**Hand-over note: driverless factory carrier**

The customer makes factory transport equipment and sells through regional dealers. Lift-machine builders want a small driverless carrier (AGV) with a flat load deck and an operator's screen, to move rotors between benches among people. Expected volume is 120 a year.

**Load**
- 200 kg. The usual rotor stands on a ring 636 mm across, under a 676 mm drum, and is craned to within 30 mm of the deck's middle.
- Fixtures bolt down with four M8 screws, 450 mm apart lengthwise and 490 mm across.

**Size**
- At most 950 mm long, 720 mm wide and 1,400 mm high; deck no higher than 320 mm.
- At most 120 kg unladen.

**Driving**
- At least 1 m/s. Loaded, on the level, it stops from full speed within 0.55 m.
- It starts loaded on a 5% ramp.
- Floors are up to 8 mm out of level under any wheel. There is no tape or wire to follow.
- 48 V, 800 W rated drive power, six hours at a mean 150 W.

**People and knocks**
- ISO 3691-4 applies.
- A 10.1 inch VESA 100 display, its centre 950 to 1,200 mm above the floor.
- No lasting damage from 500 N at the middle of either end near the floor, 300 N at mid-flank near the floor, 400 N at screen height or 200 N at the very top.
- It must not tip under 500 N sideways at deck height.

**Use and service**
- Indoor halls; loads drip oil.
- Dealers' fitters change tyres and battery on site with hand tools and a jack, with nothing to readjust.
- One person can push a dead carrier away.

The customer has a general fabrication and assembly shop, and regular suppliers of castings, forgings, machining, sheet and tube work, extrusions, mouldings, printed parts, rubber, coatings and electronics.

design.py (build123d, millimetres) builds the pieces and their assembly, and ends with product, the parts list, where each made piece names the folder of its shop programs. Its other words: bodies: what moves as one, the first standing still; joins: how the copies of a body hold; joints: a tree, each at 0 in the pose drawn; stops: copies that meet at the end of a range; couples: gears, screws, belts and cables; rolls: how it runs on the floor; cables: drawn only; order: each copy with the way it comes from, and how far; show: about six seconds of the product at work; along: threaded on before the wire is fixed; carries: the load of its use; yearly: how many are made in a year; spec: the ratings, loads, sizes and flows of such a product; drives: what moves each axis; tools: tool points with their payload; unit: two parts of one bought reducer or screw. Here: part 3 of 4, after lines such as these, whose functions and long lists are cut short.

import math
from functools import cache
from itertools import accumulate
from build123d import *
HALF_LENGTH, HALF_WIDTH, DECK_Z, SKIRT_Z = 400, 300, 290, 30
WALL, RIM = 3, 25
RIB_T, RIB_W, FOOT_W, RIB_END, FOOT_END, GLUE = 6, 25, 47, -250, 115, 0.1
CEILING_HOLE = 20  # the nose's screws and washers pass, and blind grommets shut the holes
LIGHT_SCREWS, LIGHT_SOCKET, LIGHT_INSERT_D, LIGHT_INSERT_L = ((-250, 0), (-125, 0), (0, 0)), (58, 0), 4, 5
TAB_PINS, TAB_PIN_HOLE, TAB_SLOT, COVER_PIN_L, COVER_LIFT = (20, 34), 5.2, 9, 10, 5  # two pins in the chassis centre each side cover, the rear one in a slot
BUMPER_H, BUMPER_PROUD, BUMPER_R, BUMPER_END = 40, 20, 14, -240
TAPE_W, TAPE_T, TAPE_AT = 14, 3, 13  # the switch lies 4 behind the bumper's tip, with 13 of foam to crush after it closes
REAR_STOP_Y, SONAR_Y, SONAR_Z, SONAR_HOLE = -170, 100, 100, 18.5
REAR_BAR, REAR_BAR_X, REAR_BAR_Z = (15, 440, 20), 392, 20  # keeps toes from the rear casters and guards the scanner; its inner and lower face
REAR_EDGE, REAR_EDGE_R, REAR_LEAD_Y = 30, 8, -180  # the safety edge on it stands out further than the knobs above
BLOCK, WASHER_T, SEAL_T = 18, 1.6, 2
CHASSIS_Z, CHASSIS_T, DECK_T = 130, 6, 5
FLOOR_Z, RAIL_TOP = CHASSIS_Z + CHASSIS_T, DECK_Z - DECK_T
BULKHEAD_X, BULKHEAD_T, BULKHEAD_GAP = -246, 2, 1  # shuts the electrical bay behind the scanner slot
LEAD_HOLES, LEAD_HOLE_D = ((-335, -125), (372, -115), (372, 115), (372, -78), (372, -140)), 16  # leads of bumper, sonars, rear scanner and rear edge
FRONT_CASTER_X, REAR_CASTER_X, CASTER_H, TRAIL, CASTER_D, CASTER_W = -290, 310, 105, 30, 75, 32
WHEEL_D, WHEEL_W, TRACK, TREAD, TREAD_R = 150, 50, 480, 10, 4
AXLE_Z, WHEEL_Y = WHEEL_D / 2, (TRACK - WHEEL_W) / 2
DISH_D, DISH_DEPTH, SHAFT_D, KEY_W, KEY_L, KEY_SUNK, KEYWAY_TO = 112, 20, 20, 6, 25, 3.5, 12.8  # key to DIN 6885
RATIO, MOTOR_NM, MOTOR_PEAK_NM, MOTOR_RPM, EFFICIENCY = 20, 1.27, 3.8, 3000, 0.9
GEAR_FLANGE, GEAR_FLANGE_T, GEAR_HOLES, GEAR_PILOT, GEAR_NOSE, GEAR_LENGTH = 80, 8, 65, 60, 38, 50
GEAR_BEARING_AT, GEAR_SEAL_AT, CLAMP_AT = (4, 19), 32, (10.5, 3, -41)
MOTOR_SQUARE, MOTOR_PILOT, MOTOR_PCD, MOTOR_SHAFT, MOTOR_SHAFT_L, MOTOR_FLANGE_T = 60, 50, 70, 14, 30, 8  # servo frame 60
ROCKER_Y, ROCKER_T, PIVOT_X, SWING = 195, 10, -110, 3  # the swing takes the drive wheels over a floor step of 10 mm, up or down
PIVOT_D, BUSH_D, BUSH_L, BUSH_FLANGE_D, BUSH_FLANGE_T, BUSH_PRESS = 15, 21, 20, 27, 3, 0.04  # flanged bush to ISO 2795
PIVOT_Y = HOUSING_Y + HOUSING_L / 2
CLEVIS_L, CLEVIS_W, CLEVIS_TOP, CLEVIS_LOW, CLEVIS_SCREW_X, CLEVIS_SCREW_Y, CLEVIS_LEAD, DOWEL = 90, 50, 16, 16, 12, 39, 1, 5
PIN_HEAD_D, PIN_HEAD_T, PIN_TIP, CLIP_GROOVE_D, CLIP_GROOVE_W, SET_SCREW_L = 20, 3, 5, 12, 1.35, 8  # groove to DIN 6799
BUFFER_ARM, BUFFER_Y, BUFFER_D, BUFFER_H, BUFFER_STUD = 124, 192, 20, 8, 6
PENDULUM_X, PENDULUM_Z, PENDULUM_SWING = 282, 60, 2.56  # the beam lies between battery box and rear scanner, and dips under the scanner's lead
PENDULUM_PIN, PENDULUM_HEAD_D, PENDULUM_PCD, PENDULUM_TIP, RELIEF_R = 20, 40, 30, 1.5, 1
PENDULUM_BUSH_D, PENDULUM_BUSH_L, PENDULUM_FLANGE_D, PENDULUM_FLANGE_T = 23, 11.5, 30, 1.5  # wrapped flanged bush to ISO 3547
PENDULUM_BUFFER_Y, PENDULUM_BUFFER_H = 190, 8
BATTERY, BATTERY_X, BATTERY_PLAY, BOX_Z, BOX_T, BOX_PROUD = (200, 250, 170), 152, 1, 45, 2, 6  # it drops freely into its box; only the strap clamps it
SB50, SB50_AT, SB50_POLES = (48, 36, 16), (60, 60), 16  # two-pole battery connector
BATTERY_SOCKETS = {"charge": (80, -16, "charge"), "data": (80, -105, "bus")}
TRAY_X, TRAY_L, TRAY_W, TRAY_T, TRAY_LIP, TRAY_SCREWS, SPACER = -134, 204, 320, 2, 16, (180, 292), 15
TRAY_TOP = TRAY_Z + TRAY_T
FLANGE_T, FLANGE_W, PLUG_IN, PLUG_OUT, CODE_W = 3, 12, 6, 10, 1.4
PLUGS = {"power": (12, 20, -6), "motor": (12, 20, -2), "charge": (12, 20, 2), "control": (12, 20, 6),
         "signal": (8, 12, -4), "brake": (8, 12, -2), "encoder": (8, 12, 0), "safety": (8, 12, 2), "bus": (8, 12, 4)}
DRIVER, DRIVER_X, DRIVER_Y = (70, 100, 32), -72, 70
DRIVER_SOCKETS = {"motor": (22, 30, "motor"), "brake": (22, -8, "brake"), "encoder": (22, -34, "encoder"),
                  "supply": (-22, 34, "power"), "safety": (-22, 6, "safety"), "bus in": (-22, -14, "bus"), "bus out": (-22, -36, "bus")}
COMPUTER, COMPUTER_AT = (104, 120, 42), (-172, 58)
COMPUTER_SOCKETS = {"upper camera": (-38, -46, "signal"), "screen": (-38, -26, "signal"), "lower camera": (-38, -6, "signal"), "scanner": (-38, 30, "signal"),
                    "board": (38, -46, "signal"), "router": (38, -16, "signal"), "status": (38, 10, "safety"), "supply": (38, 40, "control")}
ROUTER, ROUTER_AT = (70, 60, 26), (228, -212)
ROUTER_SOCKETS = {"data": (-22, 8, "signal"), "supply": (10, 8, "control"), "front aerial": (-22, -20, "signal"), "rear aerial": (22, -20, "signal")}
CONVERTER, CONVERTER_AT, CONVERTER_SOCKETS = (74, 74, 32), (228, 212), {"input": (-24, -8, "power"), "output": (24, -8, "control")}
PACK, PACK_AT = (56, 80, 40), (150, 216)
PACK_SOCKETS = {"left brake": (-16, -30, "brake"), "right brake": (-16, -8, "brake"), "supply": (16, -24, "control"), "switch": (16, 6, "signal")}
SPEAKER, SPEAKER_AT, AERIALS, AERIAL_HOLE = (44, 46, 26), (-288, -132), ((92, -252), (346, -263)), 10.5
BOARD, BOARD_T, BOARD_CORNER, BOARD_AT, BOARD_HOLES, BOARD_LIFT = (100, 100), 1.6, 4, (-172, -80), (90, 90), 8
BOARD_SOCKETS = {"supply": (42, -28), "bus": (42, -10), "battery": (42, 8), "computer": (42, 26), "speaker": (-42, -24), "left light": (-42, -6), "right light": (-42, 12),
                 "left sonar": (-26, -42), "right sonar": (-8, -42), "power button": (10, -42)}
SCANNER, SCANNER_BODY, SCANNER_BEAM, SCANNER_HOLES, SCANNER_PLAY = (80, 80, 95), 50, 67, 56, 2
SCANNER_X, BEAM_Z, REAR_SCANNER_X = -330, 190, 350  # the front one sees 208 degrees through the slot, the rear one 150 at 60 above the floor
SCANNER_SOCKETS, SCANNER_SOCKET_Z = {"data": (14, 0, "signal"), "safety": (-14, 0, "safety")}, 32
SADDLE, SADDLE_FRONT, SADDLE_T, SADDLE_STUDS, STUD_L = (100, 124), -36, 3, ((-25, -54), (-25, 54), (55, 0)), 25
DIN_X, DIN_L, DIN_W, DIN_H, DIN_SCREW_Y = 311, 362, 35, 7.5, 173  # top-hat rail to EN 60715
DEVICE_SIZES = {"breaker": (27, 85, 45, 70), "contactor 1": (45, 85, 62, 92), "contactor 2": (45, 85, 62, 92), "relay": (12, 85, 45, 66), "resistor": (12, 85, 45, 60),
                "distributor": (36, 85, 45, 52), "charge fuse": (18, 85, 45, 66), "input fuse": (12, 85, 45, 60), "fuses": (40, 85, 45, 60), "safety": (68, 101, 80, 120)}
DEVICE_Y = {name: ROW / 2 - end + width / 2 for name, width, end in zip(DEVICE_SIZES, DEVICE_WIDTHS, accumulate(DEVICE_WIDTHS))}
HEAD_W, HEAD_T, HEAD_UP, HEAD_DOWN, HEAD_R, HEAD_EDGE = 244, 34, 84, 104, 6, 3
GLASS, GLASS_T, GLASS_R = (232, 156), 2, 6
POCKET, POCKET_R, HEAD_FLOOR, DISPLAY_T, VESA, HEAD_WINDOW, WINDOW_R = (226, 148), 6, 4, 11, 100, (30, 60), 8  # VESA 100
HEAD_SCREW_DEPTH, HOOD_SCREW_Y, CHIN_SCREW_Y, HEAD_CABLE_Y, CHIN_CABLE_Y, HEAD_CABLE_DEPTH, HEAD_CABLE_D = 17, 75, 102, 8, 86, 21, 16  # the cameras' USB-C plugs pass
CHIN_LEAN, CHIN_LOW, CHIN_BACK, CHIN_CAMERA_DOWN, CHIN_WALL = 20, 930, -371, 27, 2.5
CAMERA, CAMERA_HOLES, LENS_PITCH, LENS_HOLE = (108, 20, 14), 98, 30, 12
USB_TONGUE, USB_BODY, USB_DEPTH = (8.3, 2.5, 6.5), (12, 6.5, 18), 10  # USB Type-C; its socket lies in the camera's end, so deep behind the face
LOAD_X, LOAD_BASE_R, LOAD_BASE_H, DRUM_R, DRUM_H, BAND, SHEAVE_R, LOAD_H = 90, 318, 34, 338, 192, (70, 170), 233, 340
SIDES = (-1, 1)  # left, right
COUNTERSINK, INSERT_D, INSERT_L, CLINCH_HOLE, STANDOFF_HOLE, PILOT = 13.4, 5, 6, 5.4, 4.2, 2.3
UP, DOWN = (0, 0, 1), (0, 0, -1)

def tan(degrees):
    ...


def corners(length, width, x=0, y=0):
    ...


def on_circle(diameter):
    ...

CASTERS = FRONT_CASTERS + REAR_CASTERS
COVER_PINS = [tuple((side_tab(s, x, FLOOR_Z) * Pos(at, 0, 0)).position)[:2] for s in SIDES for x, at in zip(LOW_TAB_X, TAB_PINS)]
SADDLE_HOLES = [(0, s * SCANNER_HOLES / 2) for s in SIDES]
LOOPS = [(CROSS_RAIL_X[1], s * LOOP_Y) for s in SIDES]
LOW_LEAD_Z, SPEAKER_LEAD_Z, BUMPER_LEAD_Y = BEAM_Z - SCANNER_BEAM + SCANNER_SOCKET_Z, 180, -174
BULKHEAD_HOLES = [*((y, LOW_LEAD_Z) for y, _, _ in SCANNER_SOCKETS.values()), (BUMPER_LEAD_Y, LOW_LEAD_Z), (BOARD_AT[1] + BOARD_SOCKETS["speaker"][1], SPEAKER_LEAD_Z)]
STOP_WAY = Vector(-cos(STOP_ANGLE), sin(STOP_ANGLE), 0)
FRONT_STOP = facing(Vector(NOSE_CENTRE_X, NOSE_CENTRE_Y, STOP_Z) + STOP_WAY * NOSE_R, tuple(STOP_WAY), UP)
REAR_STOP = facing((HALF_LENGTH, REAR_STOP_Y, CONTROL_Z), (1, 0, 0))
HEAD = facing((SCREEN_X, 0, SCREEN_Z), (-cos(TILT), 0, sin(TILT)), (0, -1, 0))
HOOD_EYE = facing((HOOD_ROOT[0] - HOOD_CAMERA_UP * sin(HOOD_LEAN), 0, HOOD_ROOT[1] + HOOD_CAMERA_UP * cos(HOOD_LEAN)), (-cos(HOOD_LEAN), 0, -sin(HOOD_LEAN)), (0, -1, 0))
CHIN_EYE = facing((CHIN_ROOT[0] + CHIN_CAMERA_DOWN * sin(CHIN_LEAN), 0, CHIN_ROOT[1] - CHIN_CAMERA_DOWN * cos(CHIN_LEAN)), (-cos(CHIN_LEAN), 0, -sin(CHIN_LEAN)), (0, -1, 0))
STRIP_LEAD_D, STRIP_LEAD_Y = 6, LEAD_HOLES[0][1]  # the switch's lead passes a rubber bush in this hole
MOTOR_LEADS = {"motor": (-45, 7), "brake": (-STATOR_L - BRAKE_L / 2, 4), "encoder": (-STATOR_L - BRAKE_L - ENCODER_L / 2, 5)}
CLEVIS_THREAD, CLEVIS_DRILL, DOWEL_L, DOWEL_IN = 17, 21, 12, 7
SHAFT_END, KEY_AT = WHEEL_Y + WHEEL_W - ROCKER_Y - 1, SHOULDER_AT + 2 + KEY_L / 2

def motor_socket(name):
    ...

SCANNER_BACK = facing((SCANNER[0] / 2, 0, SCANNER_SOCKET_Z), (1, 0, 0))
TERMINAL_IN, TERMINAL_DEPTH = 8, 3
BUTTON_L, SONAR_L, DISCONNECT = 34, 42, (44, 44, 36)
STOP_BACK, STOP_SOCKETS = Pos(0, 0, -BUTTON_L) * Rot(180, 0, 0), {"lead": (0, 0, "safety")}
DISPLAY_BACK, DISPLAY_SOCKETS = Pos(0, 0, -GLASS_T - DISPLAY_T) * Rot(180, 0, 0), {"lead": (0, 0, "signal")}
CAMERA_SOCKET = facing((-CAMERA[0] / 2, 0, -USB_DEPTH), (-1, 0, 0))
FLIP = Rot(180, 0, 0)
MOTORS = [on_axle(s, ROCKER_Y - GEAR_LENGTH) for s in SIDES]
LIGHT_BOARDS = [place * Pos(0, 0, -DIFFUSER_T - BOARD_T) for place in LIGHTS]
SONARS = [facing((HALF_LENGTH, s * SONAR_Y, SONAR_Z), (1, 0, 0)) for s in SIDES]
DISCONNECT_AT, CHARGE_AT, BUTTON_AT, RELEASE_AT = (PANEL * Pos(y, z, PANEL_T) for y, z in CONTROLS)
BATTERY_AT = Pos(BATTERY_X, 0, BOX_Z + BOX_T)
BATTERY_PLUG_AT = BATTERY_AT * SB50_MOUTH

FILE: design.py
DRIVERS = [Pos(DRIVER_X, s * DRIVER_Y, TRAY_TOP) for s in SIDES]
SCANNERS = [Pos(SCANNER_X, 0, BEAM_Z - SCANNER_BEAM), Pos(REAR_SCANNER_X, 0, CHASSIS_Z - SADDLE_T) * Rot(0, 180, 0)]  # the rear one hangs upside down
CAMERAS = [HOOD_EYE * Pos(0, 0, -WALL), CHIN_EYE * Pos(0, 0, -CHIN_WALL)]
BOARD_Z, BUMPER_Z, REAR_EDGE_Z = TRAY_TOP + BOARD_LIFT, SKIRT_Z + BUMPER_H / 2, REAR_BAR_Z + REAR_BAR[2] / 2
NUT_SAG = 0.8  # of a button's nut in the nose's curve

# Every plug: (unit, socket) -> place, kind and the copy that it sits in.
PLUGGED = {}

for unit, copy, face, table in [("left driver", "Servo driver-1", DRIVERS[0] * Pos(0, 0, DRIVER[2]), DRIVER_SOCKETS),
                                ("right driver", "Servo driver-2", DRIVERS[1] * Pos(0, 0, DRIVER[2]), DRIVER_SOCKETS),
                                ("computer", "Computer-1", Pos(*COMPUTER_AT, TRAY_TOP + COMPUTER[2]), COMPUTER_SOCKETS),
                                ("router", "Router-1", Pos(*ROUTER_AT, FLOOR_Z + ROUTER[2]), ROUTER_SOCKETS),
                                ("converter", "Converter-1", Pos(*CONVERTER_AT, FLOOR_Z + CONVERTER[2]), CONVERTER_SOCKETS),
                                ("pack", "Release pack-1", Pos(*PACK_AT, FLOOR_Z + PACK[2]), PACK_SOCKETS),
                                ("scanner", "Scanner-1", SCANNERS[0] * SCANNER_BACK, SCANNER_SOCKETS),
                                ("rear scanner", "Scanner-2", SCANNERS[1] * SCANNER_BACK, {"safety": SCANNER_SOCKETS["safety"]}),
                                ("front stop", "Stop button-1", FRONT_STOP * STOP_BACK, STOP_SOCKETS),
                                ("rear stop", "Stop button-2", REAR_STOP * STOP_BACK, STOP_SOCKETS),
                                ("display", "Display-1", HEAD * DISPLAY_BACK, DISPLAY_SOCKETS),
                                ("battery", "Battery-1", BATTERY_AT * Pos(0, 0, BATTERY[2]), BATTERY_SOCKETS)]:
    PLUGGED.update({(unit, name): (face * Pos(x, y), kind, copy) for name, (x, y, kind) in table.items()})
for k, side in enumerate(("left", "right")):
    for name, part in (("motor", "stator"), ("brake", "brake"), ("encoder", "encoder")):
        PLUGGED[f"{side} motor", name] = (MOTORS[k] * motor_socket(name), name, f"Motor {part}-{k + 1}")
PLUG_PLACES = {kind: [place for place, its, _ in PLUGGED.values() if its == kind] for kind in PLUGS}
PLUG_NAMES = {key: f"{kind.capitalize()} plug-{n + 1}" for kind in PLUGS for n, key in enumerate(k for k in PLUGGED if PLUGGED[k][1] == kind)}


def plugs_of(*units):
    return [name for (unit, _), name in PLUG_NAMES.items() if unit in units]


# ==== Cables
# The plugs at the sonars, light boards and interface board are not drawn: their leads end at the sockets

def spot(place, x=0, y=0, z=0):
    return (place * Pos(x, y, z)).position


def plug(unit, name):
    return spot(PLUGGED[unit, name][0], z=PLUG_OUT)


def terminal(device, row, along=0, across=0):
    """row -1 is the front strip, 1 the rear one, and 0 the coil terminals on top."""
    _, length, shoulder, height = DEVICE_SIZES[device]
    z = shoulder - TERMINAL_DEPTH if row else height
    return Vector(DIN_X + row * (length / 2 - TERMINAL_IN) + across, DEVICE_Y[device] + along, FLOOR_Z + DIN_H + z)


def header(name):
    return Vector(*BOARD_AT, BOARD_Z + BOARD_T) + Vector(BOARD_SOCKETS[name])


def above(point, z):
    return Vector(point.X, point.Y, z)


def arch(a, b, z, *ways):
    """Up from a to the height z, along the ways, and down to b."""
    return [a, above(a, z), *((x, y, z) for x, y in ways), above(b, z), b]


def cable(d, colour, points, body="frame"):
    """A cable through its corners, each rounded to 3.5 diameters; it starts on the body named."""
    points = [Vector(p) for p in points]
    ways = [(b - a).normalized() for a, b in zip(points, points[1:])]
    through = [(points[0], ways[0])]
    for corner, before, after in zip(points[1:], ways, ways[1:]):
        reach = 3.5 * d * tan(before.get_angle(after) / 2)
        through += [(corner - before * reach, before), (corner + after * reach, after)]
    through.append((points[-1], ways[-1]))
    return {"d": d, "finish": f"{colour} rubber",
            "through": [[body if k == 0 else "frame", [round(v, 2) for v in p], [round(v, 4) for v in way]] for k, (p, way) in enumerate(through)]}


LEVELS = range(208, 251, 6)  # the harness's eight levels under the rails; its ties are not drawn
BEHIND_BATTERY, BEFORE_DEVICES, BEHIND_DEVICES, BEHIND_SAFETY = 255, 263, 359, 367  # the x of its ways across
BEHIND_BULKHEAD, SERVICE_LOW, SONAR_LOW = -228, 150, 160


def lane(side, n, *xs):
    """Points of the n-th lane beside a rail."""
    return [(x, side * (162 + 6 * n)) for x in xs]


def down_to(end, z):
    return above(end, z), end


def down_the_mast(y, name):
    return [(-343, y, 900), (-343, y, 246), (-265, y, 246), *down_to(plug("computer", name), 246)]


def under(place, back):
    """A terminal under a control's contact block, so far behind its face."""
    return spot(place, y=-11, z=-back)


def service_loop(start, rise, z, end, *ways, low=SERVICE_LOW):
    """From a control down into a hanging loop, which lets its panel be drawn off by 120, then up to the height z and on to the end."""
    return [start, above(start, low), *arch(Vector(*rise, low), end, z, *ways)]


def from_sonar(k, z, ways, end):
    """It turns back short of the pendulum, rises through the chassis, and runs low round the end of the switchgear."""
    start, (x, y), s = spot(SONARS[k], z=-SONAR_L), LEAD_HOLES[k + 1], SIDES[k]
    behind, before = lane(s, 4, 381, 278)
    return [start, (340, start.Y, SONAR_Z), (340, s * 126, SONAR_Z), (x, y, SONAR_Z), (x, y, SONAR_LOW), (behind[0], s * 140, SONAR_LOW), (*behind, SONAR_LOW),
            *arch(Vector(*before, SONAR_LOW), end, z, *ways)]


def from_safety(n, turn, ways, *rest):
    """From the safety controller's n-th front terminal along the left rail to x = turn, along the ways, and on through the rest."""
    tier, rank = divmod(n, 4)
    start, z = terminal("safety", -1, 16 * rank - 22, 6 * tier - 3), LEVELS[4 + rank]
    return [start, above(start, z), *((x, y, z) for x, y in [*lane(-1, 1 + tier, start.X, turn), *ways]), *rest]


def safety_lead(n, turn, ways, end, *rest):
    """The same, ending straight down."""
    return from_safety(n, turn, [*ways, (end.X, end.Y)], end, *rest)


def to_light(k, z, ways, start):
    end = spot(LIGHT_BOARDS[k], *LIGHT_SOCKET)
    return [start, above(start, z), *((x, y, z) for x, y in ways), (end.X - 60, SIDES[k] * 248, z), (end.X - 24, SIDES[k] * 248, end.Z), (end.X, SIDES[k] * 248, end.Z), end]


def to_aerial(k, z, start):
    x, y = AERIALS[k]
    side = 1 if start.X > x else -1
    return [start, above(start, z), (x + side * 22, y, z), (x + side * 22, y, FLOOR_Z + 12), (x + side * 9, y, FLOOR_Z + 12)]


MINUS, PLUS = (spot(BATTERY_PLUG_AT, SB50[0] - 20, s * SB50_POLES / 2) for s in SIDES)
SWITCH_OUT, SWITCH_IN = (spot(DISCONNECT_AT, s * 12, -DISCONNECT[1] / 2, -16) for s in SIDES)
SCANNER_DATA, SCANNER_SAFETY, REAR_SAFETY = plug("scanner", "data"), plug("scanner", "safety"), plug("rear scanner", "safety")
FRONT_STOP_LEAD, REAR_STOP_LEAD = plug("front stop", "lead"), plug("rear stop", "lead")
HOOD_PLUG, CHIN_PLUG = (at * CAMERA_SOCKET * Pos(0, 0, USB_BODY[2]) for at in CAMERAS)
TAP = Vector(0, -4, 0)  # where a second lead enters a plug

# Supply rails
#   48 V, 32 A: battery (LiFePO4, 21 Ah, its own protection and fuse) - SB50 plug - disconnect - breaker, in 6 mm2; the return goes straight to the distributor.
#   48 V drive rail, 20 A rated and 60 A for 2 s: breaker - contactor 1 - contactor 2 - distributor - both servo drivers, in 2.5 mm2 each.
#   Precharge, in 1 mm2 across contactor 2: relay - 22 ohm. At each start contactor 1 and the relay close first and fill the drivers' 4.4 mF with 2.5 A at most (7 J);
#   contactor 2 closes 0.6 s later, across 0.1 V, and the relay drops. The drivers' logic runs on 24 V, so nothing drains the rail meanwhile.
#   24 V, 6 A, of which the loads take 4.5: breaker - input fuse - converter - fuse block - safety controller, computer, router, interface board and release pack.
#   24 V standby, 0.6 A: the release pack's own cells, for the brakes alone. 5 V and 3.3 V, 0.5 A: regulators on the interface board.
#   54.8 V, 8 A: capped charge socket - 10 A charge fuse - the battery's charge port, which its protection keeps dead without a charger.
# Loads
#   Each motor (10 A, 30 A peak), its 24 V brake (0.3 A) and its encoder: own lead to the servo driver on its side.
#   Drivers: one lead of eight cores each from the safety controller: 24 V for logic and brake, and two channels each of stop request (SS1), safe torque off and read-back.
#   CAN runs battery - interface board - left driver - right driver, and its end resistors are switched in at the battery and the right driver.
#   Both stop buttons, the bumper switch, the rear edge, both scanners (with their 24 V), both encoders, the charge socket's pilot and the release switch: safety controller,
#   which feeds the coils of both contactors and the precharge relay, and reads their contacts. It allows no drive with a charger plugged in or the brakes released.
#   From the encoders it picks the scanners' fields and watches the speed: 1.18 m/s ahead, 0.3 m/s backward and at the corners in a spin, 0.1 m/s with the field muted to dock.
#   A stop is of category 1: the safety controller drops the stop request, on which the drivers brake at 2 m/s2 whatever the bus says, and it tells the computer by the status lead.
#   Torque, contactors and brakes drop at standstill, at once if the encoders show no ramp, and after 0.8 s at the latest.
#   From 1.18 m/s that takes 120 mm for 0.1 s of response and 350 on the ramp; docking, 3 mm for the edge's 0.03 s and 2.5 on the ramp, of 13 that it can give.
#   After a stop button, the bumper or the rear edge, the contactors stay open until the power button's second contact resets the safety controller.
#   The release switch is hard-wired: it puts the pack on both brakes through blocking diodes, so that a dead robot can be pushed.
#   Screen (with its 24 V), both cameras (USB), the front scanner's data, the interface board (RS-232), the safety status and the router: computer. Both aerials: router.
#   Lights, sonars, speaker and power button: interface board. There is no fan.
#   The disconnect switches the robot on and off; a long press of the power button first shuts the computer down.
CABLES = [
    # 48 V
    cable(5, "red", service_loop(SWITCH_IN, (BEHIND_DEVICES, 156), PLUS.Z, PLUS, (PLUS.X, 156))[:-1]),
    cable(5, "black", [MINUS, *((x, y, MINUS.Z) for x, y in ((MINUS.X, 140), (259, 140), (259, 33))), *down_to(terminal("distributor", -1, -2), MINUS.Z)]),
    cable(5, "red", service_loop(SWITCH_OUT, (BEHIND_DEVICES, 56), 233, terminal("breaker", 1))),
    cable(5, "red", arch(terminal("breaker", -1, -4), terminal("contactor 1", -1, -4), 222)),
    cable(5, "red", arch(terminal("contactor 1", 1), terminal("contactor 2", 1), 222)),
    cable(5, "red", arch(terminal("contactor 2", -1, 10), terminal("distributor", -1, 12), 222)),
    cable(5, "red", arch(terminal("breaker", -1, 8), terminal("input fuse", 1, 0, -3), 232, (276, 18))),
    cable(2, "red", arch(terminal("contactor 2", 1, -14), terminal("relay", 1), 212)),
    cable(2, "red", arch(terminal("relay", -1, 2, 3), terminal("resistor", -1, -2, -3), 200)),
    cable(2, "red", arch(terminal("resistor", 1, 3, 3), terminal("distributor", 1, 14, -3), 200)),
    cable(3, "black", arch(terminal("distributor", 1, -15, 3), terminal("input fuse", 1, 0, 3), 200)),
    cable(7, "orange", arch(terminal("distributor", 1, 7), plug("right driver", "supply"), 242, *lane(1, 1, 345, -94))),
    cable(7, "orange", arch(terminal("distributor", 1, -6), plug("left driver", "supply"), 250, *lane(1, 1, 345, -72), (-72, 10))),
    cable(5, "orange", arch(terminal("input fuse", -1), plug("converter", "input"), LEVELS[0], (BEFORE_DEVICES, -17), (BEFORE_DEVICES, 182), (240, 190))),
    cable(5, "orange", service_loop(under(CHARGE_AT, 14), (BEHIND_DEVICES, 6), 215, terminal("charge fuse", 1, 0, -3))),
    cable(5, "orange", arch(terminal("charge fuse", -1), plug("battery", "charge"), 246)),
    # 24 V
    cable(5, "grey", arch(terminal("fuses", -1, 14), plug("converter", "output"), LEVELS[1], (BEFORE_DEVICES, -30), (BEFORE_DEVICES, 175))),
    cable(3, "grey", arch(terminal("fuses", -1, 6), plug("pack", "supply"), LEVELS[1], (BEHIND_BATTERY, -48), *lane(1, 0, BEHIND_BATTERY, 166))),
    cable(4, "grey", arch(terminal("fuses", -1, -2), plug("computer", "supply"), LEVELS[2], (BEHIND_BATTERY, -56), *lane(1, 0, BEHIND_BATTERY, -134))),
    cable(3, "grey", arch(terminal("fuses", -1, -9), header("supply"), LEVELS[1], (BEHIND_BATTERY, -82), *lane(-1, 0, BEHIND_BATTERY, -130))),
    cable(3, "grey", arch(terminal("fuses", -1, -16), plug("router", "supply"), LEVELS[0], (BEHIND_BATTERY, -85), (BEHIND_BATTERY, -190))),
    cable(3, "grey", arch(terminal("fuses", 1), terminal("safety", 1, 29), 232)),
    # Drives and brake release
    *(cable(MOTOR_LEADS[name][1], colour, arch(plug(f"{side} motor", name), plug(f"{side} driver", name), z), f"{side} rocker") for side in ("left", "right")
      for name, colour, z in (("motor", "orange", 222), ("brake", "black", 212), ("encoder", "green", 232))),
    cable(4, "black", service_loop(under(RELEASE_AT, 14), (BEHIND_DEVICES, -40), LEVELS[6], plug("pack", "switch"), *lane(1, 4, BEHIND_DEVICES, 190))),
    cable(3, "black", arch(plug("pack", "left brake"), plug("left driver", "brake") + TAP, LEVELS[0], *lane(1, 4, 12), (12, -82))),
    cable(3, "black", arch(plug("pack", "right brake"), plug("right driver", "brake") + TAP, LEVELS[1], *lane(1, 3, 100, -28), (-28, 80))),
    # Safety
    *(cable(3, "yellow", arch(terminal("safety", 0, 20, x), terminal(name, 0, 0, x), 276)) for x, name in ((-6, "contactor 1"), (6, "contactor 2"), (0, "relay"))),
    cable(3, "green", safety_lead(0, -50, [], plug("left driver", "encoder") + TAP)),
    cable(4, "yellow", safety_lead(1, -80, [(-80, -94)], plug("left driver", "safety"))),
    cable(4, "yellow", safety_lead(2, -138, [(-138, 50)], plug("right driver", "safety"))),
    cable(3, "green", safety_lead(3, -30, [(-30, 10)], plug("right driver", "encoder") + TAP)),
    cable(3, "yellow", from_safety(4, BEHIND_BULKHEAD, [], *((x, y, LOW_LEAD_Z) for x, y in ((BEHIND_BULKHEAD, BUMPER_LEAD_Y), (LEAD_HOLES[0][0], BUMPER_LEAD_Y), LEAD_HOLES[0])),
                                   (*LEAD_HOLES[0], BUMPER_Z), (-HALF_LENGTH - TAPE_AT, STRIP_LEAD_Y, BUMPER_Z))),
    cable(3, "yellow", from_safety(5, -240, [(-240, 165), (-270, 190)], FRONT_STOP_LEAD - STOP_WAY * 14, FRONT_STOP_LEAD)),  # above the slot's ceiling, tied to the cross rail
    cable(4, "yellow", safety_lead(6, BEHIND_BULKHEAD, [], Vector(BEHIND_BULKHEAD, SCANNER_SAFETY.Y, LOW_LEAD_Z), SCANNER_SAFETY)),
    cable(3, "yellow", safety_lead(7, -146, [(-146, 44)], plug("computer", "status"))),
    cable(4, "yellow", [REAR_SAFETY, *((x, y, REAR_SAFETY.Z) for x, y in ((PENDULUM_X, REAR_SAFETY.Y), (PENDULUM_X, -46), (340, -46))),  # in the rear cheek's window
                        *arch(Vector(*LEAD_HOLES[3], REAR_SAFETY.Z), terminal("safety", 1, 8), 236)]),
    cable(3, "yellow", [(REAR_BAR_X + REAR_BAR[0], REAR_LEAD_Y, REAR_EDGE_Z), (380, REAR_LEAD_Y, REAR_EDGE_Z), (380, REAR_LEAD_Y, 112),  # tied to the hanger
                        *arch(Vector(*LEAD_HOLES[4], 112), terminal("safety", 1, -30), 244)]),
    cable(3, "yellow", [REAR_STOP_LEAD, REAR_STOP_LEAD - (14, 0, 0), (342, -148, 238), *down_to(terminal("safety", 1, -10, -3), 238)]),
    *(cable(3, "yellow", service_loop(under(place, 28), rise, 244, terminal("safety", 1, along), low=low))
      for place, rise, along, low in ((CHARGE_AT, (BEHIND_SAFETY, -70), 19, 166), (BUTTON_AT, (BEHIND_SAFETY, -104), -2, 158), (RELEASE_AT, (382, -116), -19, 174))),
    # Signals
    cable(3, "grey", service_loop(under(BUTTON_AT, 14), (BEHIND_SAFETY, -30), LEVELS[7], header("power button"), (343, -50), *lane(-1, 3, 343, -162))),
    cable(5, "blue", arch(plug("router", "data"), plug("computer", "router"), LEVELS[3], *lane(-1, 4, 170, -118), (-118, 10))),
    cable(3, "violet", arch(plug("battery", "data"), header("battery"), LEVELS[6], *lane(-1, 0, 232, 10), (10, -92), (-110, -92))),
    cable(3, "violet", arch(header("bus"), plug("left driver", "bus in"), 208)),
    cable(3, "violet", arch(plug("left driver", "bus out"), plug("right driver", "bus in"), 214, (-112, -90), (-112, 38))),
    cable(4, "black", arch(header("computer"), plug("computer", "board"), 222)),
    cable(3, "black", from_sonar(0, LEVELS[2], lane(-1, 4, -198), header("left sonar"))),
    cable(3, "black", from_sonar(1, LEVELS[4], [*lane(1, 4, -188), (-188, -100)], header("right sonar"))),
    cable(4, "white", to_light(0, LEVELS[7], [(-214, -140), (-228, -180), (-228, -248)], header("left light"))),
    cable(4, "white", to_light(1, LEVELS[4], [(-222, -35), (-222, 140), (-228, 190), (-228, 248)], header("right light"))),
    cable(3, "grey", arch(header("speaker"), Vector(*SPEAKER_AT, FLOOR_Z + SPEAKER[2]), SPEAKER_LEAD_Z, (-270, BULKHEAD_HOLES[3][0]))),
    cable(5, "blue", [SCANNER_DATA, *arch(Vector(BEHIND_BULKHEAD, SCANNER_DATA.Y, LOW_LEAD_Z), plug("computer", "scanner"), LEVELS[3])]),
    cable(3, "black", to_aerial(0, 190, plug("router", "front aerial"))),
    cable(3, "black", to_aerial(1, 190, plug("router", "rear aerial"))),
    cable(5, "black", [plug("display", "lead"), spot(HEAD, z=-48), (-334, 0, 950), *down_the_mast(0, "screen")]),
    cable(4, "black", [spot(HOOD_PLUG), spot(HOOD_PLUG, z=18), (-334, 90, 1195), (-329, -HEAD_CABLE_Y, 1195),
                       spot(HEAD, HEAD_CABLE_Y, HEAD_UP + 10, -HEAD_SCREW_DEPTH), spot(HEAD, HEAD_CABLE_Y, 14, -HEAD_SCREW_DEPTH), (-336, -HEAD_CABLE_Y, 1055),
                       *down_the_mast(-HEAD_CABLE_Y, "upper camera")]),
    cable(4, "black", [spot(CHIN_PLUG), spot(CHIN_PLUG, z=CHIN_CABLE_Y - CAMERA[0] / 2 - USB_BODY[2]), spot(HEAD, -CHIN_CABLE_Y, 4 - HEAD_DOWN, -HEAD_CABLE_DEPTH),
                       spot(HEAD, -CHIN_CABLE_Y, -16, -18), spot(HEAD, -HEAD_CABLE_Y, -16, -18), (-335, HEAD_CABLE_Y, 1035),
                       *down_the_mast(HEAD_CABLE_Y, "lower camera")]),
]


# ==== The product

def copies(name, count, first=1):
    return [f"{name}-{n}" for n in range(first, first + count)]


def of(k, *names, each=1):
    """The copies of these pieces in the k-th of several like groups."""
    return [copy for name in names for copy in copies(name, each, 1 + k * each)]


def made(folder, material, finish):
    return {"folder": folder, "material": material, "finish": finish}


def bought(name, finish, grams, *threads, material="mild steel S235", **more):
    return {"bought": name, "finish": finish, "grams": grams, "material": material, **({"threads": list(threads)} if threads else {}), **more}


def thread(male, d, pitch, start, end, x=0, y=0):
    return {"male": male, "d": d, "pitch": pitch, "from": [x, y, start], "to": [x, y, end]}


def put(names, way=None, travel=60, **more):
    return {"put": [names] if isinstance(names, str) else names, **({"from": [round(v, 6) for v in way], "travel": travel} if way else {}), **more}


def group(name, *steps):
    return {"group": name, "steps": list(steps)}


STEEL, STRONG_STEEL, ALLOY, SHEET_ALLOY = "mild steel S235", "structural steel S355", "aluminium 6061-T6", "aluminium 5052-H32"
FRAME_PAINT, BLACK, WHITE = "#202124 paint", "#17181b plastic", "#f1f0ea plastic"
GEARBOX = "planetary gearbox 20:1, two stages, 40 N m, shaft 20, for servo frame 60"
MOTOR = "brushless servo motor 48 V 400 W 3000 rpm, frame 60, with 24 V spring brake 1.3 N m and safety encoder 4096"
CASTER = "swivel castor 75 x 32, polyurethane on ball bearings, 150 kg"
STOP = "emergency stop button 22 mm, 2 NC, 24 V 3 A, with socket"
DISPLAY = "touch display 10.1 inch 24 V 8 W, VESA 100"
DISCONNECTOR = "battery disconnect switch 60 V 100 A"
LOAD = "rotor of a lift machine, 200 kg"
M22 = thread(True, 22, 1.5, 0, -14)
# Screws that clamp metal go in with medium threadlocker; those near plastics have a nylon patch instead; the nose's M6 take 3 N m only, and M4 on plastics 1 N m.
SCREWS = {"Caster screw": "ISO4762 M8x12", "Mast screw": "ISO4762 M8x20", "Clevis screw": "ISO4762 M6x20", "Gearbox screw": "ISO4762 M6x16",
          "Pivot screw": f"ISO4026 M6x{SET_SCREW_L}", "Wheel screw": "ISO4762 M6x16", "Strap screw": "ISO4762 M6x10", "Housing screw": "ISO4762 M5x16",
          "Motor screw": "ISO4762 M5x16", "Hanger screw": "ISO4762 M6x12", "Nose screw": "ISO7380 M6x16", "Tray screw": "ISO4762 M5x8",
          "Pendulum screw": "ISO4762 M5x10", "Saddle screw": "ISO4762 M5x8", "Saddle stud": f"ISO4026 M5x{STUD_L}", "Rail screw": "ISO7380 M5x6", "Cover screw": "ISO7380 M6x10", "Deck screw": "ISO10642 M6x12",
          "Clamp screw": "ISO4762 M4x10", "Unit screw": "ISO4762 M4x8", "Scanner screw": "ISO4762 M4x8", "Panel screw": "ISO7380 M4x10", "Neck screw": "ISO4762 M4x14",
          "Display screw": "ISO7380 M4x10", "Hood screw": "ISO4762 M4x14", "Chin screw": "ISO4762 M4x35", "Camera screw": "ISO7380 M3x8",
          "Board screw": "ISO4762 M3x6", "Light screw": "ISO4762 M3x6", "Cap screw": "TAPPING 2.9x13", "Lid screw": "ISO7380 M4x10"}
ON_RAIL = ["Breaker-1", "Contactor-1", "Contactor-2", "Precharge relay-1", "Precharge resistor-1", "Distributor-1", "Charge fuse-1", "Input fuse-1", "Fuse block-1", "Safety controller-1"]
LOAD_PARTS = ["Load base-1", "Load rotor-1", "Load brake ring-1", "Load sheave-1", "Load eye-1"]
LUG_RAILS = ["Cross rail-1", "Side rail-1", "Cross rail-1", "Side rail-2", *["Side rail-1"] * 3, *["Side rail-2"] * 3,
             "Side rail-1", "Side rail-2", "Corner post-1", "Corner post-2", "Side rail-1", "Side rail-2", "Mast plate-1", "Mast plate-1"]
NOSE_FITTINGS = ["Slot rib-1", "Slot ceiling-1", "Rim rib-1", *copies("Nose foot", 2), *copies("Cover tab", 2, 11)]
NAMES = ("left", "right")
FORWARD, BACKWARD = (-1, 0, 0), (1, 0, 0)


def axis_of(place):
    return tuple(place.z_axis.direction)


def caster_steps(n):
    return [put(of(n, "Caster plate", "Caster fork", "Caster wheel"), DOWN), put(of(n, "Caster screw", each=4), DOWN, 100)]


def drive_steps(k):
    """One bogie, built on the bench."""
    side, out, inward = NAMES[k], (0, SIDES[k], 0), (0, -SIDES[k], 0)
    bushes = of(k, "Pivot bush", each=2)
    return [put(of(k, "Rocker")), put(of(k, "Bogie pad"), UP, 20),
            group(f"{side} pivot", put(of(k, "Pivot housing")), put(bushes[0], inward, 25), put(bushes[1], out, 25)), put(f"@{side} pivot", out), put(of(k, "Housing screw", each=4), out),
            put(of(k, "Gearbox housing", "Gearbox output", "Gearbox input", "Gearbox seal") + of(k, "Gearbox bearing", each=2), inward, 90),
            put(of(k, "Gearbox screw", each=4), inward, 200),
            put(of(k, "Motor stator", "Motor rotor", "Motor brake", "Motor encoder") + of(k, "Motor bearing", each=2), inward),
            put(of(k, "Motor screw", each=4), inward, 160), put(of(k, "Clamp screw"), (SIDES[k], 0, 0), 50), put(of(k, "Key"), UP, 10),
            *caster_steps(k), put(of(k, "Clevis"), UP, 80), put(of(k, "Pivot pin"), out, 110), put(of(k, "Pivot clip"), FORWARD, 40), put(of(k, "Pivot screw"), DOWN, 15),
            put(of(k, "Dowel", each=2), UP, 15), put(plugs_of(f"{side} motor"), UP, 15)]


def bogie_steps(k):
    """The bogie goes under the frame; its wheel comes from the side, as it does at a tyre change."""
    side, out = NAMES[k], (0, SIDES[k], 0)
    return [group(f"{side} drive", *drive_steps(k)), put(f"@{side} drive", DOWN, 150), put(of(k, "Clevis screw", each=4), UP, 30),
            # The tread is injection-moulded on the blasted and primed hub
            group(f"{side} tyre", put(of(k, "Wheel hub")), put(of(k, "Tread"), in_place="poured")), put(f"@{side} tyre", out, 100),
            put(of(k, "End washer"), out, 40), put(of(k, "Wheel screw"), out, 50)]


def pendulum_steps():
    """The beam is built on the bench and goes up between the cheeks; its pin comes from behind, before the rear scanner."""
    return [group("pendulum", put("Pendulum beam-1"), put(copies("Caster pad", 2), UP, 20), put("Pendulum bush-1", FORWARD, 20), put("Pendulum bush-2", BACKWARD, 20),
                  *caster_steps(2), *caster_steps(3)),
            put("@pendulum", DOWN, 150), put("Pendulum pin-1", BACKWARD), put(copies("Pendulum screw", 2), BACKWARD, 20)]


def scanner_steps(k):
    return [put(of(k, "Scanner")), put(("Scanner saddle-1", "Rear saddle-1")[k], axis_of(SCANNERS[k] * FLIP), 20), put(of(k, "Scanner screw", each=2), axis_of(SCANNERS[k] * FLIP), 20)]


def cover_steps(k):
    side, out, inward = NAMES[k], (0, SIDES[k], 0), (0, -SIDES[k], 0)
    washers, screws = ([*of(k, name, each=3), f"{name}-{11 + k}"] for name in ("Cover washer", "Cover screw"))
    return [group(f"{side} skirt", put(of(k, "Skirt bar")), put(of(2 + k, "Bumper hanger", each=2), inward, 20)), put(f"@{side} skirt", DOWN, 140), put(of(2 + k, "Hanger screw", each=2), DOWN, 30),
            group(f"{side} cover", put(f"{side.capitalize()} cover-1"), put(of(k, "Cover tab", each=3) + of(k, "Recess tab"), inward, 40), put(of(k, "Diffuser"), inward, 90),
                  put(of(k, "Light insert", each=3), inward, 15), put(of(k, "Light board"), inward, 90), put(of(k, "Light screw", each=3), inward, 20)),
            put(f"@{side} cover", path=[[0, 0, COVER_LIFT], [100 * v for v in out]]), put(washers, UP, 170), put(screws, UP, 170)]


def camera_group(k):
    return group(f"camera {k + 1}", put(of(k, "Depth camera")), put(of(k, "Camera plug"), axis_of(CAMERAS[k] * CAMERA_SOCKET), 20))


def stop_plug_step(unit):
    return put(plugs_of(unit), path=[[8 * v for v in axis_of(PLUGGED[unit, "lead"][0])], [0, 0, 70]])


def button_steps(k, place):
    return [put(of(k, "Stop button", "Stop head"), axis_of(place)), put(of(k, "Button nut"), axis_of(place * FLIP), 40)]


product = {
    "name": "Factory carrier (AGV), 200 kg, with screen mast",
    "yearly": 120,
    "pieces": {
        "Chassis": made("chassis", STEEL, FRAME_PAINT),
        "Corner post": made("corner_post", STEEL, FRAME_PAINT),
        "Short post": made("short_post", STEEL, FRAME_PAINT),
        "Side rail": made("side_rail", STEEL, FRAME_PAINT),
        "Cross rail": made("cross_rail", STEEL, FRAME_PAINT),
        "Front cheek": made("front_cheek", STEEL, FRAME_PAINT),
        "Rear cheek": made("rear_cheek", STEEL, FRAME_PAINT),
        "Mast plate": made("mast_plate", STEEL, FRAME_PAINT),
        "Mast knee": made("mast_knee", STEEL, FRAME_PAINT),
        "Bulkhead": made("bulkhead", STEEL, FRAME_PAINT),
        "Lug": made("lug", STEEL, FRAME_PAINT),
        "Wheel guard": made("wheel_guard", STEEL, FRAME_PAINT),
        "Harness loop": made("harness_loop", STEEL, FRAME_PAINT),
        "Battery box": made("battery_box", STEEL, FRAME_PAINT),
        "Battery strap": made("battery_strap", STEEL, "zinc steel"),
        "Battery pad": made("battery_pad", "foam", "black rubber"),
        "Motor flap": made("motor_flap", "rubber NBR", "black rubber"),
        "Tray": made("tray", SHEET_ALLOY, "aluminium"),
        "Scanner saddle": made("scanner_saddle", STEEL, FRAME_PAINT),
        "Rear saddle": made("rear_saddle", STEEL, FRAME_PAINT),
        "Deck": made("deck", STEEL, "#dcdcd8 paint"),
        "Deck pad": made("deck_pad", STEEL, "#dcdcd8 paint"),
        "Rear rail": made("rear_rail", STEEL, "#dcdcd8 paint"),
        "Top panel": made("top_panel", SHEET_ALLOY, "#dcdcd8 paint"),
        "Nose": made("nose", "ABS", BLACK),
        "Slot rib": made("slot_rib", "ABS", BLACK),
        "Slot ceiling": made("slot_ceiling", "ABS", BLACK),
        "Rim rib": made("rim_rib", "ABS", BLACK),
        "Nose foot": made("nose_foot", "ABS", BLACK),
        "Left cover": made("left_cover", "ABS", WHITE),
        "Right cover": made("right_cover", "ABS", WHITE),
        "Rear cover": made("rear_cover", "ABS", WHITE),
        "Cover tab": made("cover_tab", SHEET_ALLOY, "aluminium"),
        "Recess tab": made("recess_tab", SHEET_ALLOY, "aluminium"),
        "Skirt bar": made("skirt_bar", STRONG_STEEL, FRAME_PAINT),
        "Insert block": made("insert_block", "ABS", BLACK),
        "Service panel": made("service_panel", STEEL, FRAME_PAINT),
        "Diffuser": made("diffuser", "PC", "#7fb0ff plastic"),
        "Light board": made("light_board", "FR4", "white plastic"),
        "Interface board": made("interface_board", "FR4", "green plastic"),
        "Bumper": made("bumper", "foam", "black rubber"),
        "Bumper cap": made("bumper_cap", "PA12", BLACK),
        "Bumper strip": made("bumper_strip", STEEL, FRAME_PAINT),
        "Bumper hanger": made("bumper_hanger", STRONG_STEEL, FRAME_PAINT),
        "Rear bar": made("rear_bar", STRONG_STEEL, FRAME_PAINT),
        "Rear hanger": made("rear_hanger", STRONG_STEEL, FRAME_PAINT),
        "Rocker": made("rocker", STEEL, "zinc steel"),
        "Bogie pad": made("bogie_pad", STEEL, "zinc steel"),
        "Pivot housing": made("pivot_housing", "free-cutting steel 11SMnPb30", "zinc steel"),
        "Pivot pin": made("pivot_pin", "steel C45", "blackened steel"),
        "Clevis": made("clevis", ALLOY, "aluminium"),
        "Pendulum beam": made("pendulum_beam", STEEL, "zinc steel"),
        "Caster pad": made("caster_pad", STEEL, "zinc steel"),
        "Pendulum pin": made("pendulum_pin", "steel C45", "blackened steel"),
        "Wheel hub": made("wheel_hub", ALLOY, "aluminium"),
        "Tread": made("tread", "TPU", "#b5772a plastic"),
        "End washer": made("end_washer", STEEL, "zinc steel"),
        "Mast": made("mast", "aluminium 6063-T6", "#17181b paint"),
        "Mast foot": made("mast_foot", SHEET_ALLOY, "#17181b paint"),
        "Neck": made("neck", SHEET_ALLOY, "#17181b paint"),
        "Neck front": made("neck_front", SHEET_ALLOY, "#17181b paint"),
        "Screen housing": made("screen_housing", "ABS", "#17181b paint"),
        "Hood": made("hood", "ABS", BLACK),
        "Hood clamp": made("hood_clamp", SHEET_ALLOY, "aluminium"),
        "Neck clamp": made("neck_clamp", SHEET_ALLOY, "aluminium"),
        "Hood lid": made("hood_lid", "ABS", BLACK),
        "Camera housing": made("camera_housing", "PA12", "#17181b paint"),
        **{name: {"bought": size} for name, size in SCREWS.items()},
        "Saddle nut": {"bought": "ISO4032 M5"},
        "Aerial nut": {"bought": "ISO4032 M10"},
        "Dowel": {"bought": f"ISO2338 {DOWEL}x{DOWEL_L}"},
        "Cover pin": {"bought": f"ISO2338 {DOWEL}x{COVER_PIN_L}"},
        "Pivot clip": {"bought": f"DIN6799 {CLIP_GROOVE_D}"},
        "Pivot bush": bought(f"flanged bush ISO 2795, {PIVOT_D} x {BUSH_D} x {BUSH_L}, oil-filled", "bronze", 27, material="sintered bronze"),
        "Pendulum bush": bought(f"wrapped flanged bush ISO 3547, {PENDULUM_PIN} x {PENDULUM_BUSH_D} x {PENDULUM_BUSH_L}, bronze lined with PTFE", "bronze", 13, material="phosphor bronze"),
        "Insert": {"bought": f"INSERT M4x{INSERT_L}"},
        "Light insert": {"bought": f"INSERT M3x{LIGHT_INSERT_L}"},
        "Clinch nut": {"bought": "CLINCH M4"},
        "Standoff": {"bought": f"STANDOFF M3x{TRAY_T + BOARD_LIFT}"},
        "Spacer": bought("hexagon spacer M5 x 15, male and female", "zinc steel", 6, thread(True, 5, 0.8, 0, -6), thread(False, 5, 0.8, SPACER, SPACER - 10)),
        "Cover washer": bought("large washer M6, 18 x 1.6", "zinc steel", 3),
        "Key": bought(f"parallel key DIN 6885 A 6 x 6 x {KEY_L}", "steel", 7, material="steel C45"),
        "Buffer": bought(f"rubber buffer {BUFFER_D} x {BUFFER_H} with stud M6", "black rubber", 8, thread(True, 6, 1, 0, BUFFER_STUD), material="rubber NR"),
        "Pendulum buffer": bought(f"rubber buffer {BUFFER_D} x {PENDULUM_BUFFER_H} with stud M6, for the pendulum", "black rubber", 8, thread(True, 6, 1, 0, BUFFER_STUD), material="rubber NR"),
        "Grommet": bought(f"slit rubber grommet {LEAD_HOLE_D} x 5", "black rubber", 2, material="rubber EPDM"),
        "Wall grommet": bought(f"slit rubber grommet {LEAD_HOLE_D} x 5, for sheet of {BULKHEAD_T}", "black rubber", 1.5, material="rubber EPDM"),
        "Blind grommet": bought(f"blind rubber grommet {CEILING_HOLE}, for sheet of {RIB_T}", "black rubber", 3, material="rubber EPDM"),
        "Lead bush": bought(f"rubber cable bush {STRIP_LEAD_D} x 3", "black rubber", 0.3, material="rubber EPDM"),
        "Deck seal": bought(f"self-adhesive sealing strip {SEAL_T} x {DECK_T}", "black rubber", 25, material="rubber NBR"),
        "Panel seal": bought(f"self-adhesive sealing strip {SEAL_T} x {DECK_T}, for the top panel", "black rubber", 11, material="rubber NBR"),
        "Gearbox housing": bought(GEARBOX, "#3a3d42 paint", 900, *(thread(False, 5, 0.8, -GEAR_LENGTH, 12 - GEAR_LENGTH, x, y) for x, y in on_circle(MOTOR_PCD))),

        "Gearbox output": bought(GEARBOX, "steel", 520, thread(False, 6, 1, SHAFT_END, SHAFT_END - 16), material="alloy steel 42CrMo4"),
        "Gearbox input": bought(GEARBOX, "steel", 90, {"male": False, "d": 4, "pitch": 0.7, "from": [CLAMP_AT[0], -0.75, CLAMP_AT[2]], "to": [CLAMP_AT[0], -9, CLAMP_AT[2]]}, material="case-hardening steel 16MnCr5"),
        "Gearbox bearing": bought(GEARBOX, "steel", 80, material="bearing steel 100Cr6"),  # 6005
        "Gearbox seal": bought(GEARBOX, "black rubber", 8, material="rubber NBR"),
        "Motor stator": bought(MOTOR, "black paint", 850, material=ALLOY),
        "Motor rotor": bought(MOTOR, "steel", 400, material="steel C45"),
        "Motor bearing": bought(MOTOR, "steel", 30, material="bearing steel 100Cr6"),  # 6002
        "Motor brake": bought(MOTOR, "#3a3d42 paint", 450),
        "Motor encoder": bought(MOTOR, "#b02a22 plastic", 90, material="PA6-GF30"),
        "Caster plate": bought(CASTER, "zinc steel", 450),
        "Caster fork": bought(CASTER, "zinc steel", 420),
        "Caster wheel": bought(CASTER, "#b5772a plastic", 330, material="TPU"),
        "Battery": bought("LiFePO4 battery 48 V 21 Ah with BMS protection, 60 A fuse, thermistor and SB50 socket", "#2b5fa8 paint", 14000),
        "Battery plug": bought("battery plug SB50, 2 poles, 50 A", "#4a78d0 plastic", 45, material="PC"),
        "Power plug": bought("coded latching supply plug, 48 V 30 A", "#2f8f4e plastic", 9, material="PA6 V0"),
        "Motor plug": bought("coded latching motor plug, 4 poles, 30 A", "#e07a1e plastic", 9, material="PA6 V0"),
        "Charge plug": bought("coded latching charge plug, 60 V 15 A", "#c81e1e plastic", 9, material="PA6 V0"),
        "Control plug": bought("coded latching supply plug, 24 V 8 A", "#8a8f96 plastic", 8, material="PA6 V0"),
        "Signal plug": bought("keyed latching signal plug, 3 A", "#d8d8d0 plastic", 3, material="PA6 V0"),
        "Brake plug": bought("coded latching brake plug, 24 V 3 A", BLACK, 3, material="PA6 V0"),
        "Encoder plug": bought("coded latching encoder plug, 8 poles", "#2f8f4e plastic", 3, material="PA6 V0"),
        "Safety plug": bought("coded latching safety plug, 8 poles, 24 V 3 A", "#e8c417 plastic", 3, material="PA6 V0"),
        "Bus plug": bought("coded latching CAN plug, 4 poles", "#7a4fb0 plastic", 3, material="PA6 V0"),
        "Camera plug": bought("USB-C plug, moulded on its lead", BLACK, 3, material="PC"),
        "Servo driver": bought("servo driver 48 V, 15 A rated, 45 A peak, CAN, brake output, brake chopper, safe stop 1 (SS1) input, safe torque off", "#30343a paint", 380, material=ALLOY),
        "Computer": bought("fanless computer 24 V 35 W with isolated inputs", "#9aa0a6 paint", 950, material=ALLOY),
        "Router": bought("dual-band wireless router 24 V 5 W", "#30343a paint", 190, material=ALLOY),
        "Aerial": bought("stud-mount wireless antenna", BLACK, 35, thread(True, 10, 1.5, 0, -16), material="ABS"),
        "Speaker": bought("splash-proof boxed speaker 24 V 2 W with sounder", BLACK, 70, material="ABS"),
        "Release pack": bought("standby battery unit 24 V 0.8 Ah, NiMH, with charger, fuse and two diode outputs", "#30343a paint", 380, material=ALLOY),
        "Scanner": bought("safety laser scanner 24 V 6 W, 270 degrees, switched fields", "#23306e plastic", 500, *(thread(False, 4, 0.7, 0, 9, x, y) for x, y in SADDLE_HOLES), material="PC"),
        "Depth camera": bought("USB depth camera 5 V 3 W", "#2c2f36 paint", 60, *(thread(False, 3, 0.5, 0, -7, s * CAMERA_HOLES / 2) for s in SIDES), material=ALLOY),
        "Sonar": bought("ultrasonic sensor M18, 24 V 0.5 W", BLACK, 35, thread(True, 18, 1, 0, -30), material="PBT-GF30"),
        "Sonar nut": bought("lock nut M18 x 1", BLACK, 3, thread(False, 18, 1, 0, 5), material="PBT-GF30"),
        "Tape switch": bought("ribbon switch for safety edges, 24 V 0.1 A", "yellow rubber", 60, material="rubber EPDM"),
        "Rear edge": bought(f"self-adhesive safety edge {REAR_BAR[2]} x {REAR_EDGE} x {REAR_BAR[1]}, 24 V 0.1 A, 13 mm overtravel", "black rubber", 170, material="rubber EPDM"),
        "Display": bought(DISPLAY, "#0c0d10 plastic", 750, *(thread(False, 4, 0.7, HEAD_FLOOR - HEAD_T, -GLASS_T - DISPLAY_T, x, y) for x, y in corners(VESA, VESA)), material=ALLOY),
        "Display panel": bought(DISPLAY, "#fafaff plastic", 150, material="PC"),
        "Stop button": bought(STOP, BLACK, 40, M22, material="PA6 V0"),
        "Stop head": bought(STOP, "#c81e1e plastic", 12, material="PA6 V0"),
        "Push button": bought("push button 22 mm, 2 NO, 24 V 3 A", "stainless steel", 35, M22, material="stainless steel 304"),
        "Release switch": bought("key switch 22 mm, 1 NO and 1 NC, 24 V 3 A", "stainless steel", 50, M22, material="stainless steel 304"),
        "Charge socket": bought("charge socket 22 mm with cap, 2 poles of 60 V 15 A and a pilot contact", "#3a3d42 plastic", 40, M22, material="PA6 V0"),
        "Button nut": bought("panel nut M22 x 1.5", BLACK, 4, thread(False, 22, 1.5, 0, 5), material="PA6"),
        "Disconnect knob": bought(DISCONNECTOR, "#c81e1e plastic", 40, M22, material="PA6 V0"),
        "Disconnect": bought(DISCONNECTOR, BLACK, 160, thread(False, 22, 1.5, 0, -14), material="PA6 V0"),
        "DIN rail": bought("top-hat rail EN 60715, 35 x 7.5", "zinc steel", 110),
        "Breaker": bought("DC circuit breaker 60 V 32 A, curve C, with rail clip", "#e4e4de plastic", 170, material="PA6 V0"),
        "Contactor": bought("safety contactor 48 V 63 A, coil 24 V 3 W, with rail clip", "#5b6068 plastic", 330, material="PA6 V0"),
        "Precharge relay": bought("force-guided relay 60 V 6 A, coil 24 V 0.5 W, with rail clip", "#e8c417 plastic", 60, material="PA6 V0"),
        "Precharge resistor": bought("wire-wound pulse resistor 22 ohm 10 W, 50 J, in a housing with rail clip", "#8a8f96 plastic", 45, material="PA6 V0"),
        "Distributor": bought("distribution terminal block, 2 poles, 80 A, with rail clip", "#3d6fc0 plastic", 110, material="PA6 V0"),
        "Charge fuse": bought("fuse holder 60 V 10 A with rail clip", "#e4e4de plastic", 55, material="PA6 V0"),
        "Input fuse": bought("fuse terminal 60 V 6.3 A, 2 poles, with rail clip", "#30343a plastic", 35, material="PA6 V0"),
        "Rail stop": bought("end stop for top-hat rail, with screw clamp", "#8a8f96 plastic", 12, material="PA6 V0"),
        "Converter": bought("potted DC/DC converter 48 V to 24 V 150 W", "#9aa0a6 paint", 380, material=ALLOY),
        "Fuse block": bought("fuse block 24 V, 5 ways of 1 to 4 A, with rail clip", "#8a8f96 plastic", 90, material="PA6 V0"),
        "Safety controller": bought("safety controller 24 V 6 W with speed monitor for two encoders and rail clip", "#e8c417 plastic", 400, material="PA6 V0"),
        # The load's 200 kg is the rated payload, shared out by guess over its five pieces
        "Load base": bought(LOAD, "steel", 31000, prop=True),
        "Load rotor": bought(LOAD, "#ddd21e paint", 118000, material="cast iron", prop=True),
        "Load brake ring": bought(LOAD, "steel", 24000, prop=True),
        "Load sheave": bought(LOAD, "#6b686c paint", 26500, material="ductile iron", prop=True),
        "Load eye": bought(LOAD, "#6b6258 paint", 500, prop=True),
    },
    "bodies": {
        "frame": [],
        **{f"{side} rocker": [*of(k, "Rocker", "Bogie pad", "Pivot housing", "Gearbox housing", "Gearbox seal", "Motor stator", "Motor brake", "Motor encoder"),
                              *of(k, "Pivot bush", "Gearbox bearing", "Motor bearing", each=2), *of(k, "Housing screw", "Gearbox screw", "Motor screw", each=4),
                              *of(k, "Caster plate"), *of(k, "Caster screw", each=4), *plugs_of(f"{side} motor")] for k, side in enumerate(NAMES)},
        **{f"{side} wheel": of(k, "Gearbox output", "Key", "Wheel hub", "Tread", "End washer", "Wheel screw") for k, side in enumerate(NAMES)},
        **{f"{side} rotor": of(k, "Motor rotor", "Gearbox input", "Clamp screw") for k, side in enumerate(NAMES)},
        "pendulum": ["Pendulum beam-1", *copies("Caster pad", 2), *copies("Pendulum bush", 2), *copies("Caster plate", 2, 3), *copies("Caster screw", 8, 9)],
        **{f"caster fork {k + 1}": of(k, "Caster fork") for k in range(4)},
        **{f"caster wheel {k + 1}": of(k, "Caster wheel") for k in range(4)},
    },
    "joins": [
        # The frame is MAG welded in a jig, the mast TIG welded.
        *([name, "Chassis-1", "weld"] for name in [*copies("Corner post", 2), *copies("Short post", 4), *copies("Mast knee", 2), *copies("Wheel guard", 2), "Battery box-1", "Bulkhead-1"]),
        ["Front cheek-1", "Chassis-1", "weld"], ["Rear cheek-1", "Chassis-1", "weld"],
        *([f"Caster pad-{n}", "Pendulum beam-1", "weld"] for n in (1, 2)), *([f"Bogie pad-{n}", f"Rocker-{n}", "weld"] for n in (1, 2)),
        *([post, f"Side rail-{n % 2 + 1}", "weld"] for n, post in enumerate(copies("Short post", 4) + copies("Corner post", 2))),
        *([name, rail, "weld"] for name in copies("Cross rail", 2) for rail in copies("Side rail", 2)),
        *([knee, name, "weld"] for knee in copies("Mast knee", 2) for name in ("Mast plate-1", "Cross rail-1", "Bulkhead-1")), ["Mast plate-1", "Cross rail-1", "weld"],
        *([f"Lug-{n + 1}", rail, "weld"] for n, rail in enumerate(LUG_RAILS)),
        *([name, "Cross rail-2", "weld"] for name in copies("Harness loop", len(LOOPS))),
        *([name, "Deck-1", "weld"] for name in [*copies("Deck pad", 4), "Rear rail-1"]), ["Deck seal-1", "Deck-1", "glue"], ["Panel seal-1", "Top panel-1", "glue"],
        *([name, "Bumper strip-1", "weld"] for name in copies("Bumper hanger", 4)), *([name, "Rear bar-1", "weld"] for name in copies("Rear hanger", 2)),
        *([name, f"Skirt bar-{k + 1}", "weld"] for k in range(2) for name in of(2 + k, "Bumper hanger", each=2)),
        ["Mast-1", "Mast foot-1", "weld"], ["Neck-1", "Mast-1", "weld"], ["Neck front-1", "Neck-1", "weld"],
        *([name, "Nose-1", "glue"] for name in NOSE_FITTINGS),
        *([name, "Rear cover-1", "glue"] for name in copies("Insert block", 4)), *([name, "Hood-1", "glue"] for name in copies("Insert block", 4, 5)),
        *([name, f"{cover} cover-1", "glue"] for k, cover in enumerate(("Left", "Right")) for name in of(k, "Cover tab", each=3) + of(k, "Recess tab")),
        *([name, "Rear cover-1", "glue"] for name in copies("Cover tab", 4, 7)),
        ["Diffuser-1", "Left cover-1", "glue"], ["Diffuser-2", "Right cover-1", "glue"],
        ["Bumper-1", "Bumper strip-1", "glue"], ["Tape switch-1", "Bumper-1", "glue"], ["Rear edge-1", "Rear bar-1", "glue"],
        ["Lead bush-1", "Bumper strip-1", "press"], ["Lead bush-2", "Rear bar-1", "press"],
        ["Battery pad-1", "Battery strap-1", "glue"], ["Motor flap-1", "Chassis-1", "glue"],
        *([f"Tread-{n}", f"Wheel hub-{n}", "overmould"] for n in (1, 2)),
        *([f"Key-{n}", f"Gearbox output-{n}", "press"] for n in (1, 2)),
        *([f"Gearbox input-{n}", f"Motor rotor-{n}", "clamp"] for n in (1, 2)),
        *([f"Pivot bush-{n + 1}", f"Pivot housing-{n // 2 + 1}", "press"] for n in range(4)),
        *([name, "Pendulum beam-1", "press"] for name in copies("Pendulum bush", 2)),
        *([f"Dowel-{n + 1}", f"Clevis-{n // 2 + 1}", "press"] for n in range(4)),
        *([name, "Chassis-1", "press"] for name in copies("Cover pin", len(COVER_PINS))),
        *([f"Pivot clip-{n}", f"Pivot pin-{n}", "snap"] for n in (1, 2)),
        # The knurled inserts are melted in
        *([f"Insert-{n + 1}", name, "press"] for n, name in enumerate(copies("Insert block", 8) + ["Screen housing-1"] * 4 + ["Camera housing-1"] * 2)),
        *([f"Light insert-{n + 1}", f"Diffuser-{n // 3 + 1}", "press"] for n in range(6)),
        *([name, "Tray-1", "press"] for name in copies("Clinch nut", 6) + copies("Standoff", 4)),
        *([name, "Neck front-1", "press"] for name in copies("Clinch nut", 4, 7)),
        *([name, "DIN rail-1", "clamp"] for name in ON_RAIL + copies("Rail stop", 2)),
        *([name, PLUGGED[key][2], "press"] for key, name in PLUG_NAMES.items()),
        ["Battery plug-1", "Battery-1", "press"], *([f"Camera plug-{n}", f"Depth camera-{n}", "press"] for n in (1, 2)),
        ["Battery-1", "Battery box-1", "rests"], ["Load base-1", "Deck-1", "rests"],
    ],
    "joints": [
        *(joint for s, side in zip(SIDES, NAMES) for joint in (
            {"name": f"{side} rocker", "type": "hinge", "on": "frame", "moves": f"{side} rocker", "at": [PIVOT_X, s * PIVOT_Y, AXLE_Z], "axis": [0, 1, 0], "range": [-SWING, SWING]},
            {"name": f"{side} wheel", "type": "hinge", "on": f"{side} rocker", "moves": f"{side} wheel", "at": [0, s * TRACK / 2, AXLE_Z], "axis": [0, -1, 0]},
            {"name": f"{side} rotor", "type": "hinge", "on": f"{side} rocker", "moves": f"{side} rotor", "at": [0, s * 100, AXLE_Z], "axis": [0, -1, 0]})),
        {"name": "pendulum", "type": "hinge", "on": "frame", "moves": "pendulum", "at": [PENDULUM_X, 0, PENDULUM_Z], "axis": [1, 0, 0], "range": [-PENDULUM_SWING, PENDULUM_SWING]},
        *(joint for k, ((x, y), body) in enumerate(zip(CASTERS, ("left rocker", "right rocker", "pendulum", "pendulum")), 1) for joint in (
            {"name": f"swivel {k}", "type": "hinge", "on": body, "moves": f"caster fork {k}", "at": [x, y, CASTER_H - 16], "axis": [0, 0, 1]},
            {"name": f"caster {k}", "type": "hinge", "on": f"caster fork {k}", "moves": f"caster wheel {k}", "at": [x + TRAIL, y, CASTER_D / 2], "axis": [0, -1, 0]})),
    ],
    "stops": [stop for n, side in enumerate(NAMES, 1) for stop in (
        {"joint": f"{side} rocker", "at": SWING, "between": [f"Bogie pad-{n}", f"Buffer-{n}"]},
        {"joint": f"{side} rocker", "at": -SWING, "between": [f"Rocker-{n}", f"Buffer-{n + 2}"]},
        {"joint": "pendulum", "at": SIDES[n - 1] * PENDULUM_SWING, "between": [f"Caster pad-{n}", f"Pendulum buffer-{n}"]})],
    "couples": [{"follows": f"{side} rotor", "drive": f"{side} wheel", "ratio": RATIO, "between": [f"Gearbox input-{n}", f"Gearbox output-{n}"], "unit": True} for n, side in enumerate(NAMES, 1)],
    "drives": [{"joint": f"{side} wheel", "by": [f"Motor stator-{n}", f"Motor rotor-{n}"], "rated": round(MOTOR_NM * RATIO * EFFICIENCY, 1),
                "peak": round(MOTOR_PEAK_NM * RATIO * EFFICIENCY), "speed": MOTOR_RPM * 6 / RATIO, "brake": True} for n, side in enumerate(NAMES, 1)],
    "rolls": {"along": [-1, 0, 0], "wheels": [*([f"{side} wheel", f"Tread-{n}"] for n, side in enumerate(NAMES, 1)), *([f"caster {n}", f"Caster wheel-{n}"] for n in range(1, 5))]},
    "tools": [{"on": "Deck-1", "at": [LOAD_X, 0, DECK_Z], "payload_kg": 200}],
    "carries": [{"on": ["Deck-1"], "newtons": 1962}],
    "cables": CABLES,
    "order": [
        put("Chassis-1"), put("Rear cheek-1", DOWN, 20), put("Front cheek-1", DOWN, 20), put("Battery box-1", DOWN, 110), put(copies("Wheel guard", 2), UP),
        put(copies("Corner post", 2) + copies("Short post", 4), UP), put(copies("Mast knee", 2), UP), put("Bulkhead-1", UP, 130), put(copies("Side rail", 2), UP), put(copies("Cross rail", 2), UP),
        put("Mast plate-1", UP), put(copies("Lug", len(LUG_RAILS)), UP, 50), put(copies("Harness loop", len(LOOPS)), DOWN, 40),
        put(copies("Buffer", 4) + copies("Pendulum buffer", 2), DOWN, 30), put(copies("Cover pin", len(COVER_PINS)), UP, 20), put(copies("Grommet", len(LEAD_HOLES)), UP, 20), put(copies("Wall grommet", len(BULKHEAD_HOLES)), BACKWARD, 20),
        *pendulum_steps(), *bogie_steps(0), *bogie_steps(1), put("Motor flap-1", path=[[0, 0, 20], [-40, 0, 0], [0, 0, 150]]),
        put(copies("Spacer", 4), UP, 170),
        group("tray", put("Tray-1"), put(copies("Clinch nut", 6), DOWN, 10), put(copies("Standoff", 4), DOWN, 20), put([*copies("Servo driver", 2), "Computer-1"], UP),
              put(copies("Unit screw", 6), UP), put("Interface board-1", UP), put(copies("Board screw", 4), UP)),
        put("@tray", UP, 170), put(copies("Tray screw", 4), UP),
